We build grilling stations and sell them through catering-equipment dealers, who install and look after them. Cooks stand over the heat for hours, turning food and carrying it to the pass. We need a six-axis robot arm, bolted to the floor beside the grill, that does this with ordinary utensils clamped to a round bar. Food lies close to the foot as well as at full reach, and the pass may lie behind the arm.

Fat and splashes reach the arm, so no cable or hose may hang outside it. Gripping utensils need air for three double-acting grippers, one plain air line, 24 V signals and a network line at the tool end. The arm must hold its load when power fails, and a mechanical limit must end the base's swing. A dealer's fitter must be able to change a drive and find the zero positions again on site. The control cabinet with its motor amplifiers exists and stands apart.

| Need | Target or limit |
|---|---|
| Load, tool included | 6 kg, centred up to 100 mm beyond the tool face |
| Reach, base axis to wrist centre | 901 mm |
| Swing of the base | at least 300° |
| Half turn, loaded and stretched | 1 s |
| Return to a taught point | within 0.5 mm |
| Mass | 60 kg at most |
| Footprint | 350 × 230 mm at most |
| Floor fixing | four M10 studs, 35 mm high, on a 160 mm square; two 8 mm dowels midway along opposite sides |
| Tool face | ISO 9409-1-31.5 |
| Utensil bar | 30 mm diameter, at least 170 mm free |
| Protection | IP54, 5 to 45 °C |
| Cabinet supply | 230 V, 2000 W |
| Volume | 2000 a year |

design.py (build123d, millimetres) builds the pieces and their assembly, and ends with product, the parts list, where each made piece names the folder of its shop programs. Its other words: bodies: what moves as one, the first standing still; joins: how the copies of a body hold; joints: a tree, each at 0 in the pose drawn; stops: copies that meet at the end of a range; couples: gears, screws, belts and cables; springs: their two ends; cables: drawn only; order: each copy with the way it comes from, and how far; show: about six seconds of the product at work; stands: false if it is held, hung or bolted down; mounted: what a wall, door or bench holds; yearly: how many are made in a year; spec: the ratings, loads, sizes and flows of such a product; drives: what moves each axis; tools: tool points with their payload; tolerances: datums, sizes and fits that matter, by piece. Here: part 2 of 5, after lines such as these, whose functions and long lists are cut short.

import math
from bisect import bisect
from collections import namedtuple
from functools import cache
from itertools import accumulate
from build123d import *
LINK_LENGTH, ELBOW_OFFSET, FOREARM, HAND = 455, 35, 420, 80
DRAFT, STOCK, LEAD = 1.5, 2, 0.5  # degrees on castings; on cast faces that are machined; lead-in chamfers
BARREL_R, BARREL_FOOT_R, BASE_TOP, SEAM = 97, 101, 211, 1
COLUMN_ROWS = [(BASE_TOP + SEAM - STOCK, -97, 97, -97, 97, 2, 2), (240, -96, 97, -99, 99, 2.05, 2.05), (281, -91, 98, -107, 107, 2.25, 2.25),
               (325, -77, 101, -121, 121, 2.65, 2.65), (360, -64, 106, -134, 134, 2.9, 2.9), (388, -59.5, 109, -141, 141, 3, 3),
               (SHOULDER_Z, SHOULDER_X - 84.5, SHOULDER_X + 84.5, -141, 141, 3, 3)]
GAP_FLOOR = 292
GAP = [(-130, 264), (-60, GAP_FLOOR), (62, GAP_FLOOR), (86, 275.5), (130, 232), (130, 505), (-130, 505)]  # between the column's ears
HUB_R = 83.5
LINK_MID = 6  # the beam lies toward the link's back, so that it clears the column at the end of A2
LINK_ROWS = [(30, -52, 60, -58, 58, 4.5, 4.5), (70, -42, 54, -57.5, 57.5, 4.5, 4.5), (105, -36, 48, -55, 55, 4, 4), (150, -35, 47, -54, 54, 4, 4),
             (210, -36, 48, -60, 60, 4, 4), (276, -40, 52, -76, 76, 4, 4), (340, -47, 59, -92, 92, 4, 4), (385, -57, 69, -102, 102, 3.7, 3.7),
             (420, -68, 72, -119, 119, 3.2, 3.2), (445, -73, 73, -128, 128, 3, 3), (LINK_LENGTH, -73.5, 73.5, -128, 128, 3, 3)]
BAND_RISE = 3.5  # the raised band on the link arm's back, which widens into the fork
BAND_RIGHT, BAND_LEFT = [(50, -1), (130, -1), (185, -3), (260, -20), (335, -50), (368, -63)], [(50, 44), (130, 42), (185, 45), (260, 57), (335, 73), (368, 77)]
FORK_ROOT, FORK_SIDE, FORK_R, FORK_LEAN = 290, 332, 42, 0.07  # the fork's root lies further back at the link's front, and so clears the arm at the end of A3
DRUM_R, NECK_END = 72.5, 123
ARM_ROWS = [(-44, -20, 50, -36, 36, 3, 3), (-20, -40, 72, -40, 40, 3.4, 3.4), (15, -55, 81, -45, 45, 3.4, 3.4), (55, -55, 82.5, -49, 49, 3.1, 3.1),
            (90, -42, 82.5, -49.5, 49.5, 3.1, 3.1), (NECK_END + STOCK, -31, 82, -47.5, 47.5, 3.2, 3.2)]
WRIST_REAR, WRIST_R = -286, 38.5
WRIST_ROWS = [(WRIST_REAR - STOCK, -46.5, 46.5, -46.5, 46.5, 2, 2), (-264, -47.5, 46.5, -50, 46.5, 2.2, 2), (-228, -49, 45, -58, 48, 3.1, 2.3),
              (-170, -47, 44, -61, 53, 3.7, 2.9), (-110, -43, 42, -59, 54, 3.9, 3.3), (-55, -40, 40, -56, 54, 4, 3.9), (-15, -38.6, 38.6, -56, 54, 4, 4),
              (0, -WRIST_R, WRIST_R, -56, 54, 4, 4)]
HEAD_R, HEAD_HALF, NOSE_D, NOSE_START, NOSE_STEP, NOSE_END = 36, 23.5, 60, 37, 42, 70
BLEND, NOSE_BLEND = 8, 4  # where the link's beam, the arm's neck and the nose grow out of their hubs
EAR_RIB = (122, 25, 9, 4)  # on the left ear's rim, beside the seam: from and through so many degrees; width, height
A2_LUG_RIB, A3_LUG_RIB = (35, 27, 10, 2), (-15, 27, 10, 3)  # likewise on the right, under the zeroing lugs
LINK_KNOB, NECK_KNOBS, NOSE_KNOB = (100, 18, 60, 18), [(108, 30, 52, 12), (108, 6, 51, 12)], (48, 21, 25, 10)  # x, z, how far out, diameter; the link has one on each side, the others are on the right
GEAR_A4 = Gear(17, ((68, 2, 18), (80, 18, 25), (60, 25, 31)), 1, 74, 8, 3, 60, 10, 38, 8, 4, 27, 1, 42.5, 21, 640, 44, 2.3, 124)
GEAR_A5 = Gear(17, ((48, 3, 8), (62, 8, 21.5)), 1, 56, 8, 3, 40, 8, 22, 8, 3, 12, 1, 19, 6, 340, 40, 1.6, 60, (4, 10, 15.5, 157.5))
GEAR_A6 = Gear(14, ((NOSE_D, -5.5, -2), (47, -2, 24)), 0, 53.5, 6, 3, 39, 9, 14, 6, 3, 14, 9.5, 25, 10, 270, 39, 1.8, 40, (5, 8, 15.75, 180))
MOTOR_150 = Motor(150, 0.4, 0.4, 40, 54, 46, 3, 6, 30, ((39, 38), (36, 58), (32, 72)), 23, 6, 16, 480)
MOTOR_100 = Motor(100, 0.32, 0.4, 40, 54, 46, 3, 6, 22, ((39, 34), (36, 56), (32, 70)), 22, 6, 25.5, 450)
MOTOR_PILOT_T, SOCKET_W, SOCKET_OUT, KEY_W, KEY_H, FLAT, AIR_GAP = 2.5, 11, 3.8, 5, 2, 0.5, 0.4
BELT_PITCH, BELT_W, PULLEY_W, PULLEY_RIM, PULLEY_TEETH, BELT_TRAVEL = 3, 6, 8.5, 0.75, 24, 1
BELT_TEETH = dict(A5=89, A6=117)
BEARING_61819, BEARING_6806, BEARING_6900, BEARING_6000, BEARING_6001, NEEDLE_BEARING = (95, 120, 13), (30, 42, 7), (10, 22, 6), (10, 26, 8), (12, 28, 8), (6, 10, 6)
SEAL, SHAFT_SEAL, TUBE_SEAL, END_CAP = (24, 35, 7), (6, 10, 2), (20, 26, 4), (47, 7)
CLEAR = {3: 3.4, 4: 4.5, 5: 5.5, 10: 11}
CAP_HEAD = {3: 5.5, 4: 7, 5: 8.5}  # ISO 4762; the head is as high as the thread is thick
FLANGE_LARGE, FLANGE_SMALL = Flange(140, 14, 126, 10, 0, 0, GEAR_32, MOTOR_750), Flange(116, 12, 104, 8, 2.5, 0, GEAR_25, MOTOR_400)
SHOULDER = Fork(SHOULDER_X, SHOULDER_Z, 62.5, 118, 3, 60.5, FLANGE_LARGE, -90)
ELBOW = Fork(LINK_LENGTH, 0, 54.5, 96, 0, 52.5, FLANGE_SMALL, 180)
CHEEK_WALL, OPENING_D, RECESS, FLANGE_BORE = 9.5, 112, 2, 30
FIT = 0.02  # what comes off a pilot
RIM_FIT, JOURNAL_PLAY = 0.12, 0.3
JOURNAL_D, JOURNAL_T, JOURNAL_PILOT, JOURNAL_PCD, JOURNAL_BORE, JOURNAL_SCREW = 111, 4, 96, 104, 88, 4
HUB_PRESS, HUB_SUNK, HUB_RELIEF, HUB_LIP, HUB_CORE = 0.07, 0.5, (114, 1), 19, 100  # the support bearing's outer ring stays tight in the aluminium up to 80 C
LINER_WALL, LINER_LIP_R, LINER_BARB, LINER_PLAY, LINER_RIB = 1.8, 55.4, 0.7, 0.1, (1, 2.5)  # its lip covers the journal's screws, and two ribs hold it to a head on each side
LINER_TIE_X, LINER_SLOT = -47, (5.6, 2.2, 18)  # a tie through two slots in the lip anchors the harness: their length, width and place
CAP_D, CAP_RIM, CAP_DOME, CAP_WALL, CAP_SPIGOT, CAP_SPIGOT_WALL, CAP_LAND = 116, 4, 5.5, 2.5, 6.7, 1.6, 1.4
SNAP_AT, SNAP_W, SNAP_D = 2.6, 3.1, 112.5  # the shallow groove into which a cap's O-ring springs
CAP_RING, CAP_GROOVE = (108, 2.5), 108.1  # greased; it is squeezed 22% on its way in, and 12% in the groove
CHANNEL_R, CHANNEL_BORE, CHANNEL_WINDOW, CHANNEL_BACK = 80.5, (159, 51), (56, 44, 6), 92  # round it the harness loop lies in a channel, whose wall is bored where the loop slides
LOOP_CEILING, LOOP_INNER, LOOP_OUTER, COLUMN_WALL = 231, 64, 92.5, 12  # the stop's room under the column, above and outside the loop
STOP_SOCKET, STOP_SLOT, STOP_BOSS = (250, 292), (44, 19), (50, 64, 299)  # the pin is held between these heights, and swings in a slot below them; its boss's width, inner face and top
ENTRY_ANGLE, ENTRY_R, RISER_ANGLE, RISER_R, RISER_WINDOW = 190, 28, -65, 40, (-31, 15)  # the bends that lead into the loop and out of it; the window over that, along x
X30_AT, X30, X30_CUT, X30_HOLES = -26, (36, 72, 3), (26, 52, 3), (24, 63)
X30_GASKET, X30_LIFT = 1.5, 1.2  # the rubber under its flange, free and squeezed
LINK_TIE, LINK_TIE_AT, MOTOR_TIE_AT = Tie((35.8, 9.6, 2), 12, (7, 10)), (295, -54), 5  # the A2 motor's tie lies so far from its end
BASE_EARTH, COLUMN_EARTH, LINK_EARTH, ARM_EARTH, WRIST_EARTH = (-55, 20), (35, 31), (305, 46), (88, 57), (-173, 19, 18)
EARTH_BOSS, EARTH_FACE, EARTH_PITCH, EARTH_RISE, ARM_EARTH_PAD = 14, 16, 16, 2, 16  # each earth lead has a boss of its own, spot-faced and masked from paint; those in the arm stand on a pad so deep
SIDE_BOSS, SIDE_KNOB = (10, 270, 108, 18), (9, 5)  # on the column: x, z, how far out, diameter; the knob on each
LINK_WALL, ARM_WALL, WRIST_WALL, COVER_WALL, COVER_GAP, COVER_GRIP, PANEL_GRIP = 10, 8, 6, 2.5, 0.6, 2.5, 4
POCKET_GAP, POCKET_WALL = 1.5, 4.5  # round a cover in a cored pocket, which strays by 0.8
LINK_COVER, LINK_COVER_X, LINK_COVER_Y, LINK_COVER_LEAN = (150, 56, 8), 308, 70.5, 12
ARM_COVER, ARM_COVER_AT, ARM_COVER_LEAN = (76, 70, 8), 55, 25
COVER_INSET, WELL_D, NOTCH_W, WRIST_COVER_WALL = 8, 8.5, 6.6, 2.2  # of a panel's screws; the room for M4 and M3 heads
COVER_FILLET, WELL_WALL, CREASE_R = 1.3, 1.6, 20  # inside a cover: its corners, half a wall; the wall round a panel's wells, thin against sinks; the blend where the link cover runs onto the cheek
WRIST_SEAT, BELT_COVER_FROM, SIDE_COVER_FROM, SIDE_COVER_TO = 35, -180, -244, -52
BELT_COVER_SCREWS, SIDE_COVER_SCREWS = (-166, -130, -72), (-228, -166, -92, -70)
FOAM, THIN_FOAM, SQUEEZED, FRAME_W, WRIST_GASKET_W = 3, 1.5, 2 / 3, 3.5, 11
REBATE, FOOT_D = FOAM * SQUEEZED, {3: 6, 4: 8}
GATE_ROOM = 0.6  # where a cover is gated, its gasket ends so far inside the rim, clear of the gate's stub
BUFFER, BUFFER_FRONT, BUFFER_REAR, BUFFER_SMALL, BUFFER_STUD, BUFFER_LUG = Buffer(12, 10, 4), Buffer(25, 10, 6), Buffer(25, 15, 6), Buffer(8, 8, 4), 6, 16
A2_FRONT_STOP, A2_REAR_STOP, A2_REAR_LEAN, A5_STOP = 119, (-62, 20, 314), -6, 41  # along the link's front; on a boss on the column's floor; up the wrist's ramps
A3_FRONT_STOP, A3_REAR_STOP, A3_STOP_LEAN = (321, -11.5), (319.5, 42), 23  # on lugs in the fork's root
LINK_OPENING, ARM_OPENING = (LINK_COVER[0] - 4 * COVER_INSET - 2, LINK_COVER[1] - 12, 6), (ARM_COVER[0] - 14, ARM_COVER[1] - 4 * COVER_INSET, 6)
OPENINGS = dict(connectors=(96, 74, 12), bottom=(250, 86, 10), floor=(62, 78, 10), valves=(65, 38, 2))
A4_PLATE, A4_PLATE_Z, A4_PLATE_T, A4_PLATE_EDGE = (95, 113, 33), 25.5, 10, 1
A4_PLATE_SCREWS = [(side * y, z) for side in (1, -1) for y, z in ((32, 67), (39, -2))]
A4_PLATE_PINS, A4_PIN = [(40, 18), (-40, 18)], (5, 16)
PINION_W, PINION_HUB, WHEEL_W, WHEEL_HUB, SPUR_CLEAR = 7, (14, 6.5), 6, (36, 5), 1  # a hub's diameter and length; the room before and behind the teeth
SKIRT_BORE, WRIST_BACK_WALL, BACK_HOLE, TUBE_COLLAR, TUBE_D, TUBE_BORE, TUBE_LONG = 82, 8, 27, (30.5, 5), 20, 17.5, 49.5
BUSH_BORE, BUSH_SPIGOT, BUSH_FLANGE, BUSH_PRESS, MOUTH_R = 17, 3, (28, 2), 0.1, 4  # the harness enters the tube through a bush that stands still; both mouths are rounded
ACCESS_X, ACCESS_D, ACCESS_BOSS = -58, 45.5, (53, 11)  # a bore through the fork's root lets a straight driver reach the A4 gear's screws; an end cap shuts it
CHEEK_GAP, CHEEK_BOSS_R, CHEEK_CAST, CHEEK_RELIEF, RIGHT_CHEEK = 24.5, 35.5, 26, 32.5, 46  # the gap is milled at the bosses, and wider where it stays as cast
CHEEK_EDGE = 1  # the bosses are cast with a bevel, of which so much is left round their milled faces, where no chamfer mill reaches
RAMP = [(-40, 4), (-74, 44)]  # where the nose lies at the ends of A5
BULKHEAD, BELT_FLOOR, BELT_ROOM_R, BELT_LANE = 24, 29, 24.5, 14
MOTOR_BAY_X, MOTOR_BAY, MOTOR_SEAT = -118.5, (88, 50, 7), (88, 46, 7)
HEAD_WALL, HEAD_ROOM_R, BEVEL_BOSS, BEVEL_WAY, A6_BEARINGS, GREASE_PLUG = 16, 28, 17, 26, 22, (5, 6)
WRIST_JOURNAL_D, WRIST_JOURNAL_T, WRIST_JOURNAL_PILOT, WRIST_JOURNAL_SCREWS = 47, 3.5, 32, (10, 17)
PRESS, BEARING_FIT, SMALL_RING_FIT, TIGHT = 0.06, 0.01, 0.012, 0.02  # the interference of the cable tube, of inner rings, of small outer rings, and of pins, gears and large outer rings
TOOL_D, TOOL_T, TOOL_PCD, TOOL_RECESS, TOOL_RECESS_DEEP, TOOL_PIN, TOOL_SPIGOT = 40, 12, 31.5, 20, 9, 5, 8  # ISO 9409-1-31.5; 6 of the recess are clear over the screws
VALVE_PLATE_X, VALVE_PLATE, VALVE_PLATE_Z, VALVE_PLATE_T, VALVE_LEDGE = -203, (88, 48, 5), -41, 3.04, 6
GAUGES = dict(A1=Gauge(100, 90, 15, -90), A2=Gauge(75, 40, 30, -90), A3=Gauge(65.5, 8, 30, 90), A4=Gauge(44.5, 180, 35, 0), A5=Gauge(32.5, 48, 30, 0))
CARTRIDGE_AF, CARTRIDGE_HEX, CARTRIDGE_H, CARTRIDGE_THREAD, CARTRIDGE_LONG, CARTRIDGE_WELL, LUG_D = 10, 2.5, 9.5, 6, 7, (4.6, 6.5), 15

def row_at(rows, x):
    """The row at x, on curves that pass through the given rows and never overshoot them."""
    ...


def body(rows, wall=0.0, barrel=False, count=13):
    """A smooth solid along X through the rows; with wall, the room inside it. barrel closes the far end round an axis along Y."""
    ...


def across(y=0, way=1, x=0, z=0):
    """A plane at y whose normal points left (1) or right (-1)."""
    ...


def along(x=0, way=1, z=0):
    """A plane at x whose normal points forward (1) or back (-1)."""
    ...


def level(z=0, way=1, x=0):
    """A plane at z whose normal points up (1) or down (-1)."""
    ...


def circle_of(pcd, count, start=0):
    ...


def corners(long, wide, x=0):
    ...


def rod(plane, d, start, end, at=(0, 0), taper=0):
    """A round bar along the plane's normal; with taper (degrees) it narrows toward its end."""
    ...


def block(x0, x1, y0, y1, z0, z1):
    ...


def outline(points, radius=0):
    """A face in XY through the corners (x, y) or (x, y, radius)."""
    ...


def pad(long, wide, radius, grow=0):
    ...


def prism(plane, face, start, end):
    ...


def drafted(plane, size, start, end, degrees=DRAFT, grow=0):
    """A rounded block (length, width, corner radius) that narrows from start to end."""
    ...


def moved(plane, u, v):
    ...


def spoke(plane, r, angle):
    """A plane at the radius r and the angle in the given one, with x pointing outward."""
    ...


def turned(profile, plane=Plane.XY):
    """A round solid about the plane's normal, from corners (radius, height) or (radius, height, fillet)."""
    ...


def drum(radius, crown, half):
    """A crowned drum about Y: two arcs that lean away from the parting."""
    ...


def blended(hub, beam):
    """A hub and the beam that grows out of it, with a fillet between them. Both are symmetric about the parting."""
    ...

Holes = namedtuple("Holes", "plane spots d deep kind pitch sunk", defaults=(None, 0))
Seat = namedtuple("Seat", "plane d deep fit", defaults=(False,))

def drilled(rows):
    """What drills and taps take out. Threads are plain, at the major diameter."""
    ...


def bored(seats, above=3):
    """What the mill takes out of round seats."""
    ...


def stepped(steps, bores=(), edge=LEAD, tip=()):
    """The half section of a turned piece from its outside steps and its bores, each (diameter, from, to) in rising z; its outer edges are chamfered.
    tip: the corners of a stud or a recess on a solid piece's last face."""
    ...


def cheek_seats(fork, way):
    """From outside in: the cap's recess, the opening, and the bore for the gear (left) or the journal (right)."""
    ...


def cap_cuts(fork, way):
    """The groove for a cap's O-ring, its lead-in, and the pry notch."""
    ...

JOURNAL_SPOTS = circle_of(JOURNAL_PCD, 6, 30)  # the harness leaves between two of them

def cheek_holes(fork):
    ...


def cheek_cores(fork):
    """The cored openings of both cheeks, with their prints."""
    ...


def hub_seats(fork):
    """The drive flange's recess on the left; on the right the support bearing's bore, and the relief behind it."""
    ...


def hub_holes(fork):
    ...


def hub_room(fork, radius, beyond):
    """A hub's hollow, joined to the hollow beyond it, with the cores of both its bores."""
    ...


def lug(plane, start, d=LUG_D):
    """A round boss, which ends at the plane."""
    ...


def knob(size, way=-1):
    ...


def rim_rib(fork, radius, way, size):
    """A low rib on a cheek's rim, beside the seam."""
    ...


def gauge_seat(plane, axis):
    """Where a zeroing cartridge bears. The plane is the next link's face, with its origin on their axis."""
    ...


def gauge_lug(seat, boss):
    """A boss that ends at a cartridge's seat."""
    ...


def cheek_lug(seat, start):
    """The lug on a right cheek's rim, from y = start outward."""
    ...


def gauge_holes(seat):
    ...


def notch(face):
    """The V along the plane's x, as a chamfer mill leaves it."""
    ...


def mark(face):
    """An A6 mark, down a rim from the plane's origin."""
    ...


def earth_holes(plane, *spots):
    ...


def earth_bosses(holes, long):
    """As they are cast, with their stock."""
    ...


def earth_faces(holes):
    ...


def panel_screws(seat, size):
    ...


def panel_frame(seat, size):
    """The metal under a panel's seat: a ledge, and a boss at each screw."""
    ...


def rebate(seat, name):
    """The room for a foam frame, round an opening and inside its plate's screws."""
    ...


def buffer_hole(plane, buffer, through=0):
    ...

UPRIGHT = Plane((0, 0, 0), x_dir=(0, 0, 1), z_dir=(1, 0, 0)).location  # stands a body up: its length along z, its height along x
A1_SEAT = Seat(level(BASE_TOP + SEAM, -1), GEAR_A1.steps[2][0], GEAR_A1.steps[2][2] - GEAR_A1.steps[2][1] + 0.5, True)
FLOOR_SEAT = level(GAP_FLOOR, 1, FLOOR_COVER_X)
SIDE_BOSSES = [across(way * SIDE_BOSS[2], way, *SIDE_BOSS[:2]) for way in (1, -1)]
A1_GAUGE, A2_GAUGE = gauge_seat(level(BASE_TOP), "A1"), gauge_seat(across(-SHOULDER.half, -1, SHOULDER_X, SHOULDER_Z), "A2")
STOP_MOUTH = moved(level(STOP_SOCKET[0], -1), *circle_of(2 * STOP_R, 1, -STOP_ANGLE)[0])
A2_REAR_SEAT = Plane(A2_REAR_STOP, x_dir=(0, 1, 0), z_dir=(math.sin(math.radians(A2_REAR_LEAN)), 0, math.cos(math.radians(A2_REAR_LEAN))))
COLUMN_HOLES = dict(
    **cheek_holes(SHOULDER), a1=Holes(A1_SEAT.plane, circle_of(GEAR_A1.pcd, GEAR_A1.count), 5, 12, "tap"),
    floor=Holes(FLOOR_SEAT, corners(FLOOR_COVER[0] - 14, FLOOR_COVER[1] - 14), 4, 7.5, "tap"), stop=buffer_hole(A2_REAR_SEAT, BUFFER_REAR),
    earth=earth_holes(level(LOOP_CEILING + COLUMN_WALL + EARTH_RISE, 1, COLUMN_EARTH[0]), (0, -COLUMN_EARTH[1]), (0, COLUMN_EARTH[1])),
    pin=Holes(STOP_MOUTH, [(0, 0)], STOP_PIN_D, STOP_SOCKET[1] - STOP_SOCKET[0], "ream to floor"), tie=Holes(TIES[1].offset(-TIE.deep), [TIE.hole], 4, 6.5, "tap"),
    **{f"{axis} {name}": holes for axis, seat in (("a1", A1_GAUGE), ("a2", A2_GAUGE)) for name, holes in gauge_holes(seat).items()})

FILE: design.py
@cache
def column_skin(stock=0):
    with BuildPart() as skin:
        add(body(COLUMN_ROWS, barrel=True).moved(UPRIGHT))
        add(gauge_lug(A1_GAUGE, drafted(across(z=BASE_TOP + 8), (LUG_D + 2, 44, 4), BARREL_R - 4, A1_GAUGE.origin.Y + 6, 3)))
        add(block(-200, 200, -SHOULDER.outer - stock, SHOULDER.outer + stock, BASE_TOP + SEAM - stock - 0.001 * stock, 600), mode=Mode.INTERSECT)
        add([*(lug(plane, -9, SIDE_BOSS[3]) for plane in SIDE_BOSSES), *(lug(plane.offset(SIDE_KNOB[1]), -SIDE_KNOB[1] - 1, SIDE_KNOB[0]) for plane in SIDE_BOSSES)])
        add([cheek_lug(A2_GAUGE, 4 - SHOULDER.inner), rim_rib(SHOULDER, HUB_R, -1, A2_LUG_RIB), rim_rib(SHOULDER, HUB_R, 1, EAR_RIB)])
    return skin.part


@cache
def column_room():
    """The gap between the ears, and the hollows."""
    wall = SHOULDER.inner + CHEEK_WALL + STOCK
    with BuildPart() as room:
        add(body(COLUMN_ROWS, COLUMN_WALL, barrel=True).moved(UPRIGHT))
        add(block(-200, 200, COLUMN_WALL - SHOULDER.outer, SHOULDER.outer - COLUMN_WALL, LOOP_CEILING + COLUMN_WALL, 600), mode=Mode.INTERSECT)
        add(prism(Plane.XZ, outline([(x, z - COLUMN_WALL) for x, z in GAP]), -wall, wall), mode=Mode.SUBTRACT)
        wide, inner, top = STOP_BOSS
        add(prism(moved(Plane.XY, 0, inner + wide / 2), pad(wide, wide, 12), LOOP_CEILING, top), mode=Mode.SUBTRACT)
        add(prism(Plane.XZ, outline(GAP), -SHOULDER.inner, SHOULDER.inner) - lug(A2_REAR_SEAT, -32, BUFFER_REAR.d + 4))
        add(cheek_cores(SHOULDER))
        add([prism(FLOOR_SEAT, pad(*OPENINGS["floor"]), -COLUMN_WALL - 2, 2), rebate(FLOOR_SEAT, "floor")])
        low, seat_r, seat_top = BASE_TOP + SEAM - STOCK, A1_SEAT.d / 2 - STOCK, BASE_TOP + SEAM + A1_SEAT.deep - STOCK
        with BuildPart(mode=Mode.PRIVATE) as loop:
            add(turned([(0, low - 22), (LOOP_OUTER, low - 22), (LOOP_OUTER, LOOP_CEILING, 3), (LOOP_INNER, LOOP_CEILING, 3), (LOOP_INNER, low), (seat_r, low),
                        (seat_r, seat_top, 2), (40, seat_top), (40, LOOP_CEILING + COLUMN_WALL + 1), (0, LOOP_CEILING + COLUMN_WALL + 1)]))
            add(prism(moved(COLUMN_HOLES["tie"].plane, -4, 6), pad(20, 22, 4), STOCK, BASE_TOP - LOOP_CEILING), mode=Mode.SUBTRACT)  # the boss of the harness tie
        add(loop.part)
        window = block(*RISER_WINDOW, -LOOP_OUTER, 0, LOOP_CEILING - 4, LOOP_CEILING + COLUMN_WALL + 1)  # the harness climbs through here, and is kept inside the stop block's track
        add(window & rod(Plane.XY, CHANNEL_BORE[0], 0, GAP_FLOOR) - rod(Plane.XY, 2 * LOOP_INNER, 0, GAP_FLOOR))
        add(earth_bosses(COLUMN_HOLES["earth"], EARTH_RISE + 1), mode=Mode.SUBTRACT)
    return room.part


def make_column():
    with BuildPart() as column:
        add(column_skin())
        add(column_room(), mode=Mode.SUBTRACT)
        for way in (1, -1):
            add(bored(cheek_seats(SHOULDER, way)), mode=Mode.SUBTRACT)
            add(cap_cuts(SHOULDER, way), mode=Mode.SUBTRACT)
        add(bored([A1_SEAT]) + bored(earth_faces(COLUMN_HOLES["earth"]), 1), mode=Mode.SUBTRACT)
        with BuildSketch(STOP_MOUTH):
            SlotOverall(*STOP_SLOT)
        extrude(amount=STOP_SOCKET[0] - BASE_TOP, mode=Mode.SUBTRACT)
        add(drilled(COLUMN_HOLES.values()), mode=Mode.SUBTRACT)
    return column.part


# ================================================================ link arm
LINK_SEATS = [Plane((LINK_COVER_X, way * LINK_COVER_Y, LINK_MID), x_dir=(math.cos(math.radians(LINK_COVER_LEAN)), way * math.sin(math.radians(LINK_COVER_LEAN)), 0),
                    z_dir=(-math.sin(math.radians(LINK_COVER_LEAN)), way * math.cos(math.radians(LINK_COVER_LEAN)), 0)) for way in (1, -1)]
A2_NOTCH, A3_NOTCH = (spoke(across(-fork.half, -1), gauge.r, gauge.angle + gauge.zero) for fork, gauge in ((SHOULDER, GAUGES["A2"]), (ELBOW, GAUGES["A3"])))
A3_GAUGE = gauge_seat(across(-ELBOW.half, -1, LINK_LENGTH), "A3")
BUFFER_SEAT = Seat(level(row_at(LINK_ROWS, A2_FRONT_STOP)[1], -1, A2_FRONT_STOP), BUFFER_FRONT.d + 1, STOCK)
A3_STOP_SEATS = [level(A3_FRONT_STOP[1], -1, A3_FRONT_STOP[0]).rotated((0, -A3_STOP_LEAN, 0)), along(A3_REAR_STOP[0], 1, A3_REAR_STOP[1])]
LINK_TIE_SEAT = Plane((*LINK_TIE_AT, LINK_MID), x_dir=(0, 0, -1), z_dir=LINK_SEATS[1].z_dir)
LINK_HOLES = dict(
    **cheek_holes(ELBOW), flange=hub_holes(SHOULDER), left=panel_screws(LINK_SEATS[0], LINK_COVER), right=panel_screws(LINK_SEATS[1], LINK_COVER), **gauge_holes(A3_GAUGE),
    a2_stop=buffer_hole(BUFFER_SEAT.plane.offset(-BUFFER_SEAT.deep), BUFFER_FRONT, LINK_WALL), a3_front_stop=buffer_hole(A3_STOP_SEATS[0], BUFFER), a3_rear_stop=buffer_hole(A3_STOP_SEATS[1], BUFFER),
    tie=Holes(LINK_TIE_SEAT.offset(-LINK_TIE.deep), [LINK_TIE.hole], 4, 6.5, "tap"),
    earth=earth_holes(across(LINK_EARTH[1], 1, LINK_EARTH[0], LINK_MID), (0, EARTH_PITCH / 2), (0, -EARTH_PITCH / 2)))


@cache
def link_beam():
    return body(LINK_ROWS, barrel=True, count=20)


def fork_gap(grow=0):
    half, side = ELBOW.inner + grow, FORK_SIDE - 0.45 * grow
    plan, lean = outline([(FORK_ROOT - 1.3 * grow, 0, FORK_R + grow), (side, -half, 10 + grow), (LINK_LENGTH + 100, -half), (LINK_LENGTH + 100, half), (side, half, 10 + grow)]), Vector(FORK_LEAN, 0, 1)
    return Solid.extrude(Pos(lean * -95) * plan, lean * 190)


@cache
def link_skin(stock=0):
    with BuildSketch() as band:
        with BuildLine():
            Spline(BAND_RIGHT)
            Spline(BAND_LEFT)
            Line(BAND_RIGHT[0], BAND_LEFT[0])
            Line(BAND_RIGHT[-1], BAND_LEFT[-1])
        make_face()
    raised = body([(x, low, high + BAND_RISE * (1 if x < 300 else 0.5), *rest) for x, low, high, *rest in LINK_ROWS[:-3]], count=14)
    with BuildPart() as skin:
        add(blended(drum(HUB_R, 1.8, SHOULDER.half + 2 * BLEND), link_beam()))
        add(block(-100, 100, -SHOULDER.half - stock, SHOULDER.half + stock, -100, 100) + block(100, 600, -ELBOW.outer - stock, ELBOW.outer + stock, -100, 100), mode=Mode.INTERSECT)
        add(raised & prism(Plane.XY, band.face(), 20, 90))
        add(Solid.revolve(Pos(HUB_R - 1.2, 0) * Face(Wire.make_circle(3)), -112, Axis.Y).rotate(Axis.Y, -28))  # the band's edge runs on round the hub
        add([cheek_lug(A3_GAUGE, 4 - ELBOW.inner), rim_rib(ELBOW, DRUM_R, -1, A3_LUG_RIB), knob(LINK_KNOB, 1), knob(LINK_KNOB)])
    return skin.part


@cache
def link_room():
    """The fork's gap and the covers' pockets, and the hollows."""
    with BuildPart() as beam:
        add(body(LINK_ROWS, LINK_WALL, barrel=True, count=20))
        add(block(45, 600, LINK_WALL - ELBOW.outer, ELBOW.outer - LINK_WALL, -100, 100), mode=Mode.INTERSECT)
        add(fork_gap(LINK_WALL - 2), mode=Mode.SUBTRACT)
        wall = ELBOW.inner + CHEEK_WALL + STOCK
        add(rod(across(0, 1, LINK_LENGTH), OPENING_D + 14, -wall, wall), mode=Mode.SUBTRACT)
        for seat in LINK_SEATS:
            add(panel_frame(seat, LINK_COVER), mode=Mode.SUBTRACT)
        add([rod(LINK_HOLES["tie"].plane, EARTH_BOSS, 0, -30, LINK_TIE.hole), *earth_bosses(LINK_HOLES["earth"], EARTH_RISE + 1)], mode=Mode.SUBTRACT)
        add(prism(LINK_HOLES["earth"].plane, pad(EARTH_FACE, EARTH_FACE + EARTH_PITCH, 7), -EARTH_RISE, -30), mode=Mode.SUBTRACT)
    with BuildPart() as room:
        add(hub_room(SHOULDER, HUB_R - LINK_WALL - 2, beam.part))
        front, rear = A3_STOP_SEATS
        add(fork_gap().cut(prism(moved(front, -BUFFER_LUG, 0), pad(3 * BUFFER_LUG, BUFFER_LUG, 6), -BUFFER_LUG, 0), lug(rear, -24, BUFFER_LUG)))
        add(cheek_cores(ELBOW))
        for seat in LINK_SEATS:
            add([prism(seat, pad(*LINK_COVER, POCKET_GAP), 0, 32), prism(seat, pad(*LINK_OPENING), -16, 1)])
    return room.part


def make_link_arm():
    with BuildPart() as link:
        add(link_skin())
        add(link_room(), mode=Mode.SUBTRACT)
        for way in (1, -1):
            add(bored(cheek_seats(ELBOW, way)), mode=Mode.SUBTRACT)
            add(cap_cuts(ELBOW, way), mode=Mode.SUBTRACT)
        add([*bored([*hub_seats(SHOULDER), BUFFER_SEAT]), *bored(earth_faces(LINK_HOLES["earth"]), 1), notch(A2_NOTCH)], mode=Mode.SUBTRACT)
        add(drilled(LINK_HOLES.values()), mode=Mode.SUBTRACT)
    return link.part


# ================================================================ arm housing
ARM_SEAT = Plane((0, 0, 0), x_dir=(math.cos(math.radians(ARM_COVER_LEAN)), 0, math.sin(math.radians(ARM_COVER_LEAN))),
                 z_dir=(-math.sin(math.radians(ARM_COVER_LEAN)), 0, math.cos(math.radians(ARM_COVER_LEAN)))).offset(ARM_COVER_AT)
NECK_OPENING = [(-33, -23, 8), (33, -23, 8), (33, 34, 10), (21, 65.5, 12), (-21, 65.5, 12), (-33, 34, 10)]
ARM_HOLES = dict(flange=hub_holes(ELBOW), cover=panel_screws(ARM_SEAT, ARM_COVER), plate=Holes(along(NECK_END), A4_PLATE_SCREWS, 5, 13, "tap"),
                 pins=Holes(along(NECK_END), A4_PLATE_PINS, A4_PIN[0] - TIGHT, A4_PIN[1] / 2, "ream"),
                 earth=earth_holes(along(ARM_EARTH[0], 1, ARM_EARTH[1]), (-EARTH_PITCH / 2, 0), (EARTH_PITCH / 2, 0)))


@cache
def arm_skin(stock=0):
    with BuildPart() as skin:
        add(blended(drum(DRUM_R, 1.4, ELBOW.half + 2 * BLEND), body(ARM_ROWS)))
        add([knob(size) for size in NECK_KNOBS])
        add(block(-100, NECK_END + stock + 0.001 * stock, -ELBOW.half - stock, ELBOW.half + stock, -100, 100), mode=Mode.INTERSECT)
    return skin.part


@cache
def arm_room():
    with BuildPart() as neck:
        add(body(ARM_ROWS, ARM_WALL))
        add(block(10, NECK_END - 18, -60, 60, -100, 100), mode=Mode.INTERSECT)
        add(prism(moved(ARM_HOLES["earth"].plane, 0, EARTH_FACE), pad(EARTH_FACE + EARTH_PITCH, 3 * EARTH_FACE, 7), -ARM_EARTH_PAD, -EARTH_RISE), mode=Mode.SUBTRACT)
        add(earth_bosses(ARM_HOLES["earth"], EARTH_RISE + 1), mode=Mode.SUBTRACT)
    with BuildPart() as room:
        add(hub_room(ELBOW, DRUM_R - ARM_WALL - 1, neck.part))
        add([solid & block(-90, 90, -45, ELBOW.half - FLANGE_SMALL.thick - 13, 0, 120) for solid in panel_frame(ARM_SEAT, ARM_COVER)], mode=Mode.SUBTRACT)
        add(prism(ARM_SEAT, pad(*ARM_COVER, POCKET_GAP), 0, 40))
        add(prism(ARM_SEAT, pad(*ARM_OPENING), -22, 1))
        add(prism(along(), outline(NECK_OPENING), NECK_END - 25, NECK_END + 25))
    return room.part


def make_arm_housing():
    with BuildPart() as arm:
        add(arm_skin())
        add(arm_room(), mode=Mode.SUBTRACT)
        add([*bored(hub_seats(ELBOW)), *bored(earth_faces(ARM_HOLES["earth"]), 1), notch(A3_NOTCH)], mode=Mode.SUBTRACT)
        add(drilled(ARM_HOLES.values()), mode=Mode.SUBTRACT)
    return arm.part


# ================================================================ wrist body
def seat_edges(x, way, inset=0.0):
    """The upper and the lower edge of a wrist cover's seat at x, in the seat's plane."""
    _, low, high, right, left, n_right, n_left = row_at(WRIST_ROWS, x)
    wide, n = (left, n_left) if way > 0 else (-right, n_right)
    half = ((high - low) / 2 - WRIST_SEAT * math.tan(math.radians(DRAFT))) * (1 - (WRIST_SEAT / wide) ** n) ** (1 / n)
    return [(x, -way * ((low + high) / 2 + up * (half - inset))) for up in (1, -1)]


def rim_spots(places, way):
    """Where a wrist cover's screws stand."""
    return [(x, round(v)) for place in places for x, v in seat_edges(place, way, 4.5)]


SPAN = {axis: (teeth - PULLEY_TEETH) * BELT_PITCH / 2 for axis, teeth in BELT_TEETH.items()}  # between the two pulleys of an endless belt
A4_OUTPUT = NECK_END + A4_PLATE_T + GEAR_A4.steps[1][2]
WRIST_BACK = A4_OUTPUT - FOREARM  # the wrist's face on the A4 gear
A5_OUTPUT = HEAD_HALF - 1.5
A5_SEAT = A5_OUTPUT + GEAR_A5.steps[1][1]
SKIRT_SEATS = [Seat(along(WRIST_REAR, -1), SKIRT_BORE, WRIST_BACK - 1.5 - WRIST_REAR), Seat(along(WRIST_BACK - 1.5, -1), GEAR_A4.out_d, 1.5, True),
               Seat(along(WRIST_BACK, -1), *TUBE_COLLAR, True), Seat(along(WRIST_BACK, -1), BACK_HOLE, WRIST_BACK_WALL + STOCK + 1)]
BACK_FACE = Seat(along(WRIST_BACK + WRIST_BACK_WALL + STOCK), GEAR_A4.out_pcd + 8, STOCK)
ACCESS_SEATS = [Seat(along(ACCESS_X), *END_CAP, True), Seat(along(ACCESS_X), ACCESS_D, ACCESS_BOSS[1] + 1)]
A5_SEATS = [Seat(across(-RIGHT_CHEEK, -1), GEAR_A5.steps[1][0] + 0.4, RIGHT_CHEEK - A5_SEAT), Seat(across(-A5_SEAT, -1), GEAR_A5.steps[0][0], A5_SEAT - CHEEK_GAP + 1, True)]
BELT_SEATS = [Seat(across(WRIST_SEAT), 2 * BELT_ROOM_R, WRIST_SEAT - BELT_FLOOR), Seat(across(BELT_FLOOR), WRIST_JOURNAL_PILOT, BELT_FLOOR - CHEEK_GAP + 1, True)]
BELT_POCKETS = [(across(BELT_FLOOR, 1, MOTOR_BAY_X), MOTOR_BAY), (across(BELT_FLOOR, 1, -46), (84, 2 * BELT_LANE, 7))]
MOTOR_FACE = (across(BULKHEAD, -1, MOTOR_BAY_X), MOTOR_SEAT)
MOTOR_SLOTS = [((x - SPAN[name], z), d) for name in ("A5", "A6") for (x, z), d in
               [((0, 0), MOTOR_100.pilot + 0.2), *((spot, CLEAR[3]) for spot in circle_of(MOTOR_100.pcd, 4, 45))]]  # the motors slide, to tighten their belts
VALVE_SEAT = Plane((VALVE_PLATE_X, -3, VALVE_PLATE_Z), x_dir=(-1, 0, 0), z_dir=(0, 0, -1))
A4_GAUGE, A5_GAUGE = gauge_seat(along(WRIST_REAR - SEAM), "A4"), gauge_seat(across(-HEAD_HALF, -1), "A5")
RAMP_WAY = (Vector(*RAMP[1]) - Vector(*RAMP[0])).normalized()
A5_STOP_SEATS = [Plane((RAMP[0][0] + A5_STOP * RAMP_WAY.X, 0, way * (RAMP[0][1] + A5_STOP * RAMP_WAY.Y)), x_dir=(0, 1, 0), z_dir=(RAMP_WAY.Y, 0, -way * RAMP_WAY.X)) for way in (1, -1)]
WRIST_HOLES = dict(
    upper_stop=buffer_hole(A5_STOP_SEATS[0], BUFFER_SMALL, 8), lower_stop=buffer_hole(A5_STOP_SEATS[1], BUFFER_SMALL, 8),
    a4=Holes(along(WRIST_BACK, -1), circle_of(GEAR_A4.out_pcd, GEAR_A4.out_count, 22.5), CLEAR[4], WRIST_BACK_WALL + 0.01, "clear"),
    a5=Holes(across(-A5_SEAT, -1), circle_of(GEAR_A5.pcd, GEAR_A5.count, 22.5), 3, A5_SEAT - CHEEK_GAP + 0.01, "tap through"),
    journal=Holes(across(BELT_FLOOR), corners(*(2 * v for v in WRIST_JOURNAL_SCREWS)), 3, BELT_FLOOR - CHEEK_GAP + 0.01, "tap through"),
    left=Holes(across(WRIST_SEAT), [*rim_spots(BELT_COVER_SCREWS, 1), (BELT_ROOM_R + 6.5, 0)], 3, 6.5, "tap"),
    right=Holes(across(-WRIST_SEAT, -1), rim_spots(SIDE_COVER_SCREWS, -1), 3, 6.5, "tap"),
    valves=Holes(VALVE_SEAT, corners(VALVE_PLATE[0] - 9, VALVE_PLATE[1] - 12), 3, 6, "tap"), earth=earth_holes(across(WRIST_EARTH[1], -1), WRIST_EARTH[::2]),
    **{f"{axis} {name}": holes for axis, seat in (("a4", A4_GAUGE), ("a5", A5_GAUGE)) for name, holes in gauge_holes(seat).items()})


@cache
def wrist_beam(wall=0):
    return body(WRIST_ROWS, wall, barrel=True, count=17)


def wrist_side(way, start, end, seat):
    """All that lies beyond a wrist cover's seat; its ends lean in."""
    return prism(Plane.XY, outline([(start, way * seat), (end, way * seat), (end - 2, way * (seat + 40)), (start + 2, way * (seat + 40))][::way]), -70, 70)


@cache
def wrist_skin(stock=0):
    """What the covers leave of the wrist's skin; the ends of their seats lean out, as the casting leaves its mould."""
    step = lambda way, start, end, seat: prism(Plane.XY, outline([(start, way * seat), (end, way * seat), (end + 2, way * (seat + 40)), (start - 2, way * (seat + 40))][::way]), -70, 70)
    with BuildPart() as skin:
        add(wrist_beam())
        add(gauge_lug(A4_GAUGE, drafted(across(0, -1, WRIST_REAR + 10), (36, LUG_D + 2, 4), SKIRT_BORE / 2, 6 - A4_GAUGE.origin.Y, 3)))
        add(block(WRIST_REAR - stock - 0.001 * stock, 60, -80, 80, -80, 80), mode=Mode.INTERSECT)
        add(step(1, BELT_COVER_FROM - COVER_GAP, 60, WRIST_SEAT + stock), mode=Mode.SUBTRACT)
        add(step(-1, SIDE_COVER_FROM - COVER_GAP, SIDE_COVER_TO + COVER_GAP, WRIST_SEAT + stock), mode=Mode.SUBTRACT)
        add(block(SIDE_COVER_TO - 5, 60, -80, -RIGHT_CHEEK - stock, -70, 70), mode=Mode.SUBTRACT)
        add(cheek_lug(A5_GAUGE, 2 - CHEEK_RELIEF))
    return skin.part

def head_gap():
    """Between the wrist's cheeks: narrow round the head's barrel, and wider where its nose swings."""
    (x0, z0), (x1, z1) = RAMP
    ramps = outline([(x0, z0), (x1, z1), (x1, 56), (56, 56), (56, -56), (x1, -56), (x1, -z1), (x0, -z0)])
    edge = [(-24, 4), (-32, 17), (-41.5, 26), (-60, 56), (56, 56)]
    swing = outline([*edge, *((x, -z) for x, z in edge[::-1])])
    boss = [(0, CHEEK_GAP - STOCK), (CHEEK_BOSS_R - CHEEK_EDGE - STOCK, CHEEK_GAP - STOCK), (CHEEK_BOSS_R, CHEEK_GAP + CHEEK_EDGE), (CHEEK_BOSS_R, 40), (0, 40)]
    bosses = [turned(boss, across(0, way)) for way in (1, -1)]
    return prism(Plane.XZ, ramps, -CHEEK_CAST, CHEEK_CAST) + prism(Plane.XZ, swing, -CHEEK_RELIEF, CHEEK_RELIEF) - bosses


@cache
def wrist_room():
    """The gap for the head, and the hollows."""
    (x0, z0), (x1, z1) = RAMP
    back = WRIST_BACK + WRIST_BACK_WALL + STOCK
    with BuildPart() as room:
        add(wrist_beam(WRIST_WALL))
        add(prism(Plane.XZ, outline([(back, -60), (x1 - 7, -60), (x1 - 7, -z1), (x0 - 18, -z0 - 12), (x0 - 18, z0 + 12), (x1 - 7, z1), (x1 - 7, 60), (back, 60)]), -70, 70), mode=Mode.INTERSECT)
        add(block(BELT_COVER_FROM - 5, 0, BULKHEAD - STOCK, 70, -70, 70), mode=Mode.SUBTRACT)
        add(block(back - 1, 0, -70, 6 - WRIST_SEAT, -70, 70), mode=Mode.SUBTRACT)  # the side cover's seat and the valve plate's ledge run into the back wall
        add(block(back - 1, SIDE_COVER_FROM, -70, 70, -70, VALVE_PLATE_Z + VALVE_LEDGE), mode=Mode.SUBTRACT)
        add([rod(holes.plane, 9, -10, 0, spot) for holes in (WRIST_HOLES["right"], WRIST_HOLES["valves"]) for spot in holes.spots], mode=Mode.SUBTRACT)
        add([prism(VALVE_SEAT, pad(*VALVE_PLATE, POCKET_WALL), -VALVE_LEDGE, 15), *earth_bosses(WRIST_HOLES["earth"], 8)], mode=Mode.SUBTRACT)
        add(prism(across(0, -1, -152), pad(164, 54, 8), 24, WRIST_SEAT + 22))  # the opening under the side cover
        add(rod(along(ACCESS_X), ACCESS_BOSS[0], 5, -ACCESS_BOSS[1]), mode=Mode.SUBTRACT)
        add(rod(along(ACCESS_X), ACCESS_D - 2 * STOCK, 25, -ACCESS_BOSS[1] - 2))
        add(prism(VALVE_SEAT, pad(*VALVE_PLATE, POCKET_GAP), 0, 22))
        add([prism(VALVE_SEAT, pad(*OPENINGS["valves"]), -12, 1), rebate(VALVE_SEAT, "valves")])
        add(rod(along(), SKIRT_BORE - 2 * STOCK, WRIST_REAR - 22, WRIST_BACK - 1.5 - STOCK))
        add(rod(along(), BACK_HOLE - 2 * STOCK, WRIST_BACK - 5, back + 2))
        add(head_gap())
        add([rod(across(), A5_SEATS[0].d - 2 * STOCK, -A5_SEAT - STOCK, -RIGHT_CHEEK - 18), rod(across(), A5_SEATS[1].d - 2 * STOCK, -20, -A5_SEAT - 4),
             rod(across(), WRIST_JOURNAL_PILOT - 2 * STOCK, 20, WRIST_SEAT + 18)])
    return room.part


def make_wrist_body():
    with BuildPart() as wrist:
        add(wrist_skin())
        add(wrist_room(), mode=Mode.SUBTRACT)
        add(bored(SKIRT_SEATS + A5_SEATS + BELT_SEATS + earth_faces(WRIST_HOLES["earth"]), 1) + bored([BACK_FACE], 2) + bored(ACCESS_SEATS, 22), mode=Mode.SUBTRACT)
        add(block(-CHEEK_BOSS_R - 0.5, WRIST_R + 2, -CHEEK_GAP, CHEEK_GAP, -WRIST_R, WRIST_R), mode=Mode.SUBTRACT)
        add([prism(plane, pad(*size), 0, 10) for plane, size in BELT_POCKETS], mode=Mode.SUBTRACT)
        add(prism(MOTOR_FACE[0], pad(*MOTOR_FACE[1]), 0, 8), mode=Mode.SUBTRACT)
        with BuildSketch(across(BELT_FLOOR + 1)):
            for spot, d in MOTOR_SLOTS:
                with Locations(spot):
                    SlotCenterToCenter(2 * BELT_TRAVEL, d)
        extrude(amount=BULKHEAD - BELT_FLOOR - 2, mode=Mode.SUBTRACT)
        add(drilled(WRIST_HOLES.values()), mode=Mode.SUBTRACT)
    return wrist.part


# ================================================================ swing head
A6_OUTPUT = HAND - TOOL_T
A6_BEARINGS_END = A6_BEARINGS + 2 * BEARING_6001[2]
NOSE_FLOOR = A6_OUTPUT - GEAR_A6.hub_to - 1
CIRCLIP = (29.4, 1.3, 1.2)  # the groove of a DIN 472 ring for a 28 bore, and the ring's thickness
HEAD_LEFT = [Seat(across(HEAD_HALF), BEARING_6806[1] - TIGHT, BEARING_6806[2], True), Seat(across(HEAD_HALF - BEARING_6806[2]), BEARING_6806[1] - 3, 2.5),
             Seat(across(STOCK - HEAD_WALL), GEAR_A5.out_pcd + 8, STOCK), Seat(across(-HEAD_WALL), GEAR_A5.hub + 2, HEAD_HALF - HEAD_WALL + 1)]
HEAD_RIGHT = [Seat(across(-HEAD_HALF, -1), GEAR_A5.out_d, HEAD_HALF - A5_OUTPUT, True)]
HEAD_FRONT = [Seat(along(NOSE_END), GEAR_A6.steps[1][0], NOSE_END - NOSE_FLOOR, True), Seat(along(NOSE_FLOOR), BEARING_6001[1], NOSE_FLOOR - A6_BEARINGS, True),
              Seat(along(A6_BEARINGS), BEVEL_WAY, A6_BEARINGS - BEVEL_BOSS + 1)]  # the mitre gear passes the last of these on its shaft
HEAD_HOLES = dict(a5=Holes(across(-A5_OUTPUT, -1), circle_of(GEAR_A5.out_pcd, GEAR_A5.out_count, 22.5), CLEAR[3], A5_OUTPUT - HEAD_WALL + 0.01, "clear"),
                  pin=Holes(across(-A5_OUTPUT, -1), [(-GEAR_A5.pin[2], 0)], GEAR_A5.pin[0] + FIT / 2, A5_OUTPUT - HEAD_WALL + STOCK + 0.01, "ream through"),
                  a6=Holes(along(NOSE_END), circle_of(GEAR_A6.pcd, GEAR_A6.count), 3, 8, "tap"),
                  grease=Holes(along(-HEAD_R, -1), [(0, 0)], GREASE_PLUG[0], HEAD_R - HEAD_ROOM_R + 0.5, "tap through"))  # the mitre gears' room is half filled with gear grease
A5_NOTCH, NOSE_MARK = spoke(across(-HEAD_HALF, -1), GAUGES["A5"].r, GAUGES["A5"].angle + GAUGES["A5"].zero), spoke(along(NOSE_END), NOSE_D / 2, 90)


@cache
def head_skin(stock=0):
    milled = [(-60, HEAD_HALF + stock), *([(NOSE_START, HEAD_HALF)] if not stock else []), (NOSE_START, HEAD_HALF + STOCK)]
    side = [*milled, (NOSE_STEP, NOSE_D / 2 + 1), (NOSE_STEP, 50), (-60, 50)]
    with BuildPart() as skin:
        add(drum(HEAD_R, 0.7, NOSE_D / 2 + 3 * NOSE_BLEND))
        add(rod(along(), NOSE_D, 0, NOSE_END + stock))
        fillet(skin.edges(Select.NEW), NOSE_BLEND)
        add(knob(NOSE_KNOB))
        add([prism(Plane.XY, outline([(x, way * y) for x, y in side]), -60, 60) for way in (1, -1)], mode=Mode.SUBTRACT)
    return skin.part


@cache
def head_room():
    with BuildPart() as room:
        add(turned([(0, STOCK - HEAD_WALL), (HEAD_ROOM_R, STOCK - HEAD_WALL, 3), (HEAD_ROOM_R, 14.5, 3), (0, 14.5)], across()))
        add(block(BEVEL_BOSS, 40, -30, 30, -40, 40), mode=Mode.SUBTRACT)
        add(rod(across(), BEARING_6806[1] - 3 - 2 * STOCK - 2, 10, HEAD_HALF + 20))
        add(rod(along(), GEAR_A6.steps[1][0] - 2 * STOCK, NOSE_FLOOR + STOCK, NOSE_END + 20))
        add(rod(along(), BEVEL_WAY - 2 * STOCK, BEVEL_BOSS - 2, NOSE_FLOOR + 4))
    return room.part


def make_swing_head():
    with BuildPart() as head:
        add(head_skin())
        add(head_room(), mode=Mode.SUBTRACT)
        add(bored(HEAD_LEFT + HEAD_RIGHT + HEAD_FRONT, 0.5), mode=Mode.SUBTRACT)
        add([rod(along(A6_BEARINGS_END), CIRCLIP[0], 0, CIRCLIP[1]), notch(A5_NOTCH), mark(NOSE_MARK)], mode=Mode.SUBTRACT)
        add(drilled(HEAD_HOLES.values()), mode=Mode.SUBTRACT)
    return head.part


# ================================================================ moulded covers
# A cover is its outer body less the room inside, with a boss and a foot under each screw and a well over it. Its rim lies on its gasket at z = 0, and it leaves its mould along z.
Cover = namedtuple("Cover", "outer room feet wells holes")
PANEL_LIFT, WRIST_LIFT = FOAM * SQUEEZED, THIN_FOAM * SQUEEZED


def creases(part):
    """The edges at which two faces meet at an angle."""
    normals = {}
    for face in part.faces():
        for edge in face.edges():
            normals.setdefault(edge, []).append(face.normal_at(edge @ 0.5))
    return part.edges().filter_by(lambda edge: normals[edge][0].get_angle(normals[edge][-1]) > 25)


def hollow(inside, bosses):
    """The room inside a cover, round its bosses, with every corner rounded."""
    with BuildPart() as room:
        add(inside)
        add(bosses, mode=Mode.SUBTRACT)
        mouth = room.faces().sort_by(Axis.Z)[0].edges()
        fillet(creases(room.part).filter_by(lambda edge: edge not in mouth), COVER_FILLET)
    return room.part


def panel(skin, inside, seat, size):
    """A cover that fills a pocket in a casting and carries its skin on."""
    place, screws, floor = seat.offset(PANEL_LIFT).location.inverse(), panel_screws(seat, size).spots, PANEL_GRIP - PANEL_LIFT
    skin, inside = skin.moved(place), inside.moved(place)
    r = WELL_D / 2 + WELL_WALL
    lobe, out = COVER_INSET + r + 2, (COVER_INSET - r) / 2 + 1
    bosses = [drafted(moved(Plane.XY, u + math.copysign(out, u), v + math.copysign(out, v)), (lobe, lobe, r), 30, -2, 1, 0.5) for u, v in screws]
    return Cover(skin & drafted(Plane.XY, size, 0, 30), hollow(inside & drafted(Plane.XY, size, -1, 30, grow=-COVER_WALL), bosses), [rod(Plane.XY, FOOT_D[4], 0, -PANEL_LIFT, spot, DRAFT) for spot in screws],
                 [rod(Plane.XY, WELL_D, floor, 30, spot, -DRAFT) for spot in screws], [rod(Plane.XY, CLEAR[4], floor + 0.1, -PANEL_LIFT - 1, spot, -1) for spot in screws])


@cache
def link_cover():
    cheeks = lambda wall: block(LINK_COVER_X - 110, LINK_COVER_X + 110, 10, ELBOW.outer - wall, -60, 60)
    inside = (body(LINK_ROWS, COVER_WALL + 0.2, count=20) & cheeks(COVER_WALL)).solid()
    crease = inside.faces().sort_by(Axis.Y)[-1].edges().filter_by(GeomType.LINE, reverse=True)
    return panel(link_beam() & cheeks(0), inside.fillet(CREASE_R, crease), LINK_SEATS[0], LINK_COVER)


@cache
def arm_cover():
    return panel(arm_skin(), drum(DRUM_R - COVER_WALL, 0.9, ELBOW.half + STOCK) + body(ARM_ROWS, COVER_WALL + 0.2), ARM_SEAT, ARM_COVER)


@cache
def wrist_cover(way):
    """The belt cover (1) or the side cover (-1). Its screws lie in notches along both edges."""
    start, end, screws = (BELT_COVER_FROM, 60, WRIST_HOLES["left"]) if way > 0 else (SIDE_COVER_FROM, SIDE_COVER_TO, WRIST_HOLES["right"])
    place, seat, floor = screws.plane.offset(WRIST_LIFT).location.inverse(), WRIST_SEAT + WRIST_LIFT, COVER_GRIP - WRIST_LIFT
    notches = [Plane((u, v, 0), x_dir=(0, v, 0) if v else (1, 0, 0), z_dir=(0, 0, 1)) for u, v in screws.spots]
    well = lambda plane, wide, low: drafted(moved(plane, 10, 0), (20 + wide + 1.4, wide + 1.4, wide / 2 + 0.6), low + 27, low)
    inside = (wrist_beam(WRIST_COVER_WALL) & wrist_side(way, start + WRIST_COVER_WALL, end - WRIST_COVER_WALL, seat - 1)).moved(place)
    return Cover((wrist_beam() & wrist_side(way, start, end, seat)).moved(place), hollow(inside, [well(plane, NOTCH_W + 2 * WRIST_COVER_WALL, -2) for plane in notches]),
                 [rod(Plane.XY, FOOT_D[3], -WRIST_LIFT, 0, spot) for spot in screws.spots],
                 [well(plane, NOTCH_W, floor) for plane in notches], [rod(Plane.XY, CLEAR[3], -WRIST_LIFT - 1, floor + 1, spot) for spot in screws.spots])


def shell(cover):
    with BuildPart() as part:
        add(cover.outer)
        add(cover.room, mode=Mode.SUBTRACT)
        add(cover.feet)
        add(cover.wells, mode=Mode.SUBTRACT)
        add(cover.holes, mode=Mode.SUBTRACT)
    return part.part


def make_link_cover():
    return shell(link_cover())


def make_arm_cover():
    return shell(arm_cover())


def make_belt_cover():
    return shell(wrist_cover(1))


def make_side_cover():
    return shell(wrist_cover(-1))


def make_joint_cap():
    """A shallow dome. The O-ring on its spigot seals it and holds it in the cheek's groove; it goes in under a palm and is prised out at the cheek's notch."""
    rim, spigot, groove, top = CAP_D / 2, OPENING_D / 2 - 0.15, CAP_GROOVE / 2, CAP_RIM + CAP_DOME
    inner, upper, lower = groove - CAP_SPIGOT_WALL, -SNAP_AT, -SNAP_AT - SNAP_W
    with BuildPart() as cap:
        with BuildSketch(Plane.XZ) as half_section:
            with BuildLine():
                TangentArc((0, top), (rim - 0.15, CAP_RIM), tangent=(1, 0))
                Polyline((rim - 0.15, CAP_RIM), (rim, 0), (groove, 0), (groove, upper + CAP_LAND), (spigot, upper + CAP_LAND), (spigot, upper), (groove, upper), (groove, lower),
                         (spigot, lower), (spigot, lower - 0.4), (spigot - 0.4, -CAP_SPIGOT), (inner + 0.2, -CAP_SPIGOT), (inner, CAP_RIM + 0.9 - CAP_WALL))
                TangentArc((0, top - CAP_WALL), (inner, CAP_RIM + 0.9 - CAP_WALL), tangent=(1, 0))
                Line((0, top - CAP_WALL), (0, top))
            make_face()
            fillet(half_section.vertices().filter_by(lambda v: v.X > inner - 0.1 and v.Y > 1), 1.5)
        revolve(axis=Axis.Z)
    return cap.part


# ================================================================ gaskets, cut from self-adhesive closed-cell foam (that of X30 from rubber) and drawn free
def wrist_gasket_edge(way, inset):
    """It follows the wrist's skin, round the nose on the belt side; the cover's gate lies at its rear end."""
    rear = max(inset, GATE_ROOM)
    start, end = (BELT_COVER_FROM + rear, 0) if way > 0 else (SIDE_COVER_FROM + rear, SIDE_COVER_TO - inset)
    upper, lower = zip(*(seat_edges(start + (end - start) * k / 8, way, inset) for k in range(9)))
    front = Edge.make_three_point_arc(upper[-1], (abs(upper[-1][1]), 0), lower[-1]) if way > 0 else Edge.make_line(upper[-1], lower[-1])
    return Face(Wire([front, *Wire.make_polygon([*upper[::-1], *lower], close=False).edges()]))


Gasket = namedtuple("Gasket", "thick outer inner spots hole", defaults=((), 0))
GASKETS = dict(
    **{name: Gasket(FOAM, pad(*size, FRAME_W), pad(*size)) for name, size in OPENINGS.items()}, x30=Gasket(X30_GASKET, pad(*X30), pad(*X30_CUT), corners(*X30_HOLES), CLEAR[3]),
    link=Gasket(FOAM, pad(*LINK_COVER, -GATE_ROOM), pad(*LINK_OPENING), LINK_HOLES["left"].spots, FOOT_D[4]),
    arm=Gasket(FOAM, pad(*ARM_COVER, -GATE_ROOM), pad(*ARM_OPENING), ARM_HOLES["cover"].spots, FOOT_D[4]),
    **{name: Gasket(THIN_FOAM, wrist_gasket_edge(way, 0), wrist_gasket_edge(way, WRIST_GASKET_W), WRIST_HOLES[side].spots, FOOT_D[3]) for name, way, side in (("belt", 1, "left"), ("side", -1, "right"))})


def make_gasket(name):
    thick, outer, inner, spots, hole = GASKETS[name]
    with BuildPart() as gasket:
        add(prism(Plane.XY, outer, 0, thick))
        add([prism(Plane.XY, inner, 0, thick), *(rod(Plane.XY, hole, 0, thick, spot) for spot in spots)], mode=Mode.SUBTRACT)
    return gasket.part


# ================================================================ turned pieces; each lies along z
def ring(inner, outer, start, end):
    return rod(Plane.XY, outer, start, end) - rod(Plane.XY, inner, start, end)


def half(profile):
    return Plane.XZ * outline(profile)


def flat(d, start, end):
    """What the mill takes off a shaft's side (+x), for a set screw or a D-shaped bore."""
    return block(d / 2 - FLAT, d, -d, d, start, end)


def flange_profile(flange):
    """A drive flange."""
    back = RECESS - flange.thick
    outside = [(flange.spigot - FIT, back, back + RECESS), (flange.d, back + RECESS, RECESS)] if flange.spigot else [(flange.d - RIM_FIT, back, RECESS)]
    return stepped(outside, [(flange.motor.pilot, back, back + MOTOR_PILOT_T + 0.5), (FLANGE_BORE, back + MOTOR_PILOT_T + 0.5, 0), (flange.gear.out_d, 0, RECESS)])


def flange_holes(flange):
    gear, motor, back = flange.gear, flange.motor, level(RECESS - flange.thick, -1)
    return dict(rim=Holes(level(RECESS), circle_of(flange.pcd, flange.count, flange.clock), CLEAR[5], flange.thick + 0.01, "clear", sunk=5.5),
                output=Holes(back, circle_of(gear.out_pcd, gear.out_count), CLEAR[gear.out_screw], flange.thick - RECESS + 0.01, "clear", sunk=gear.out_screw + 0.5),
                motor=Holes(back, circle_of(motor.pcd, 4, 45), motor.screw, flange.thick + 0.01, "tap through"))


def make_drive_flange(flange):
    with BuildPart() as part:
        revolve(half(flange_profile(flange)), Axis.Z)
        add(drilled(flange_holes(flange).values()), mode=Mode.SUBTRACT)
    return part.part


# The support journal's flange lies on the cheek at z = 0. The bearing is pressed into the hub beforehand, and its inner ring floats on the journal
JOURNAL_SEAT, JOURNAL_END = 0.5 - CHEEK_WALL, -CHEEK_WALL - 2 - HUB_SUNK - BEARING_61819[2]
JOURNAL_FIT = (BEARING_61819[0] - FIT, JOURNAL_END, JOURNAL_SEAT)
JOURNAL = stepped([JOURNAL_FIT, (JOURNAL_PILOT - JOURNAL_PLAY, JOURNAL_SEAT, 0), (JOURNAL_D, 0, JOURNAL_T)], [(JOURNAL_BORE, JOURNAL_END, JOURNAL_T)], 0.5)
JOURNAL[3:5] = [((JOURNAL_PILOT - JOURNAL_PLAY) / 2, JOURNAL_SEAT + 1)]  # a cone leads from the bearing's seat to the pilot
JOURNAL_HOLES = dict(screws=Holes(level(JOURNAL_T), JOURNAL_SPOTS, CLEAR[JOURNAL_SCREW], JOURNAL_T + 0.01, "clear"),
                     jacks=Holes(level(JOURNAL_T), circle_of(JOURNAL_PCD, 2), JOURNAL_SCREW, JOURNAL_T + 0.01, "tap through"))


def make_support_journal():
    with BuildPart() as journal:
        revolve(half(JOURNAL), Axis.Z)
        add(drilled(JOURNAL_HOLES.values()), mode=Mode.SUBTRACT)
    return journal.part


LINER_Z = JOURNAL_T + JOURNAL_SCREW
LINER_R, LINER_BARB_AT = JOURNAL_BORE / 2 - LINER_PLAY, JOURNAL_END - LINER_Z - LINER_PLAY
LINER_WAIST = LINER_BARB_AT - 0.5


def make_journal_liner():
    """It snaps into the support journal, with its lip on the screws' heads at z = 0, and keeps the harness off the steel.."""
    r, inner, tip, (thick, high), (long, wide, aside) = LINER_R, LINER_R - LINER_WALL, LINER_BARB_AT - 2.5, LINER_RIB, LINER_SLOT
    head, lip = CAP_HEAD[JOURNAL_SCREW] / 2 + 0.4, LINER_LIP_R - 1
    with BuildPart() as liner:
        revolve(half([(LINER_LIP_R, 0), (LINER_LIP_R - 0.05, LINER_WALL, 1), (inner + 0.4, LINER_WALL, 3), (inner, LINER_WAIST), (inner + 0.05, tip, 0.8), (r - 0.3, tip),
                      (r + LINER_BARB, LINER_WAIST), (r + LINER_BARB, LINER_BARB_AT), (r, LINER_BARB_AT), (r, 0, 1)]), Axis.Z)
        add([prism(Plane.XY, outline([(i * head, j * (r - 0.8)), (i * (head + thick + 0.2), j * (r - 0.8)), (i * (head + thick), j * lip), (i * (head + 0.1), j * lip)]), -high, 0.5)
             for i in (1, -1) for j in (1, -1)])
        add([drafted(moved(Plane.XY, LINER_TIE_X, way * aside), (long, wide, 1), LINER_WALL, -0.01, 1) for way in (1, -1)], mode=Mode.SUBTRACT)
    return liner.part


# The cable tube leads the harness through the A4 gear. Its collar is shut in between that gear and a shoulder in the wrist.
TUBE_FIT = (TUBE_D, -TUBE_LONG, 0)
CABLE_TUBE = [*stepped([TUBE_FIT, (TUBE_COLLAR[0] + PRESS, 0, TUBE_COLLAR[1])], edge=0.4)[:-2], (TUBE_BORE / 2, TUBE_COLLAR[1], MOUTH_R), (TUBE_BORE / 2, -TUBE_LONG)]
CABLE_BUSH = [*stepped([(TUBE_SEAL[1] + BUSH_PRESS, -BUSH_SPIGOT, 0), (BUSH_FLANGE[0], 0, BUSH_FLANGE[1])], edge=0.4)[:-2], (BUSH_BORE / 2, BUSH_FLANGE[1], MOUTH_R), (BUSH_BORE / 2, -BUSH_SPIGOT)]


def make_cable_tube():
    with BuildPart() as tube:
        revolve(half(CABLE_TUBE), Axis.Z)
    return tube.part


def make_cable_bush():
    """It is pressed into the A4 plate, with its flange at z = 0.."""
    with BuildPart() as bush:
        revolve(half(CABLE_BUSH), Axis.Z)
    return bush.part


# The A4 spur gears. Each has a set screw in its hub, which bears on a flat toward +x
Spur = namedtuple("Spur", "teeth start end blank screw")
PINION_BORE_D, PINION_LONG, WHEEL_LONG = MOTOR_150.shaft + FIT / 2, PINION_HUB[1] + PINION_W, WHEEL_W + WHEEL_HUB[1]
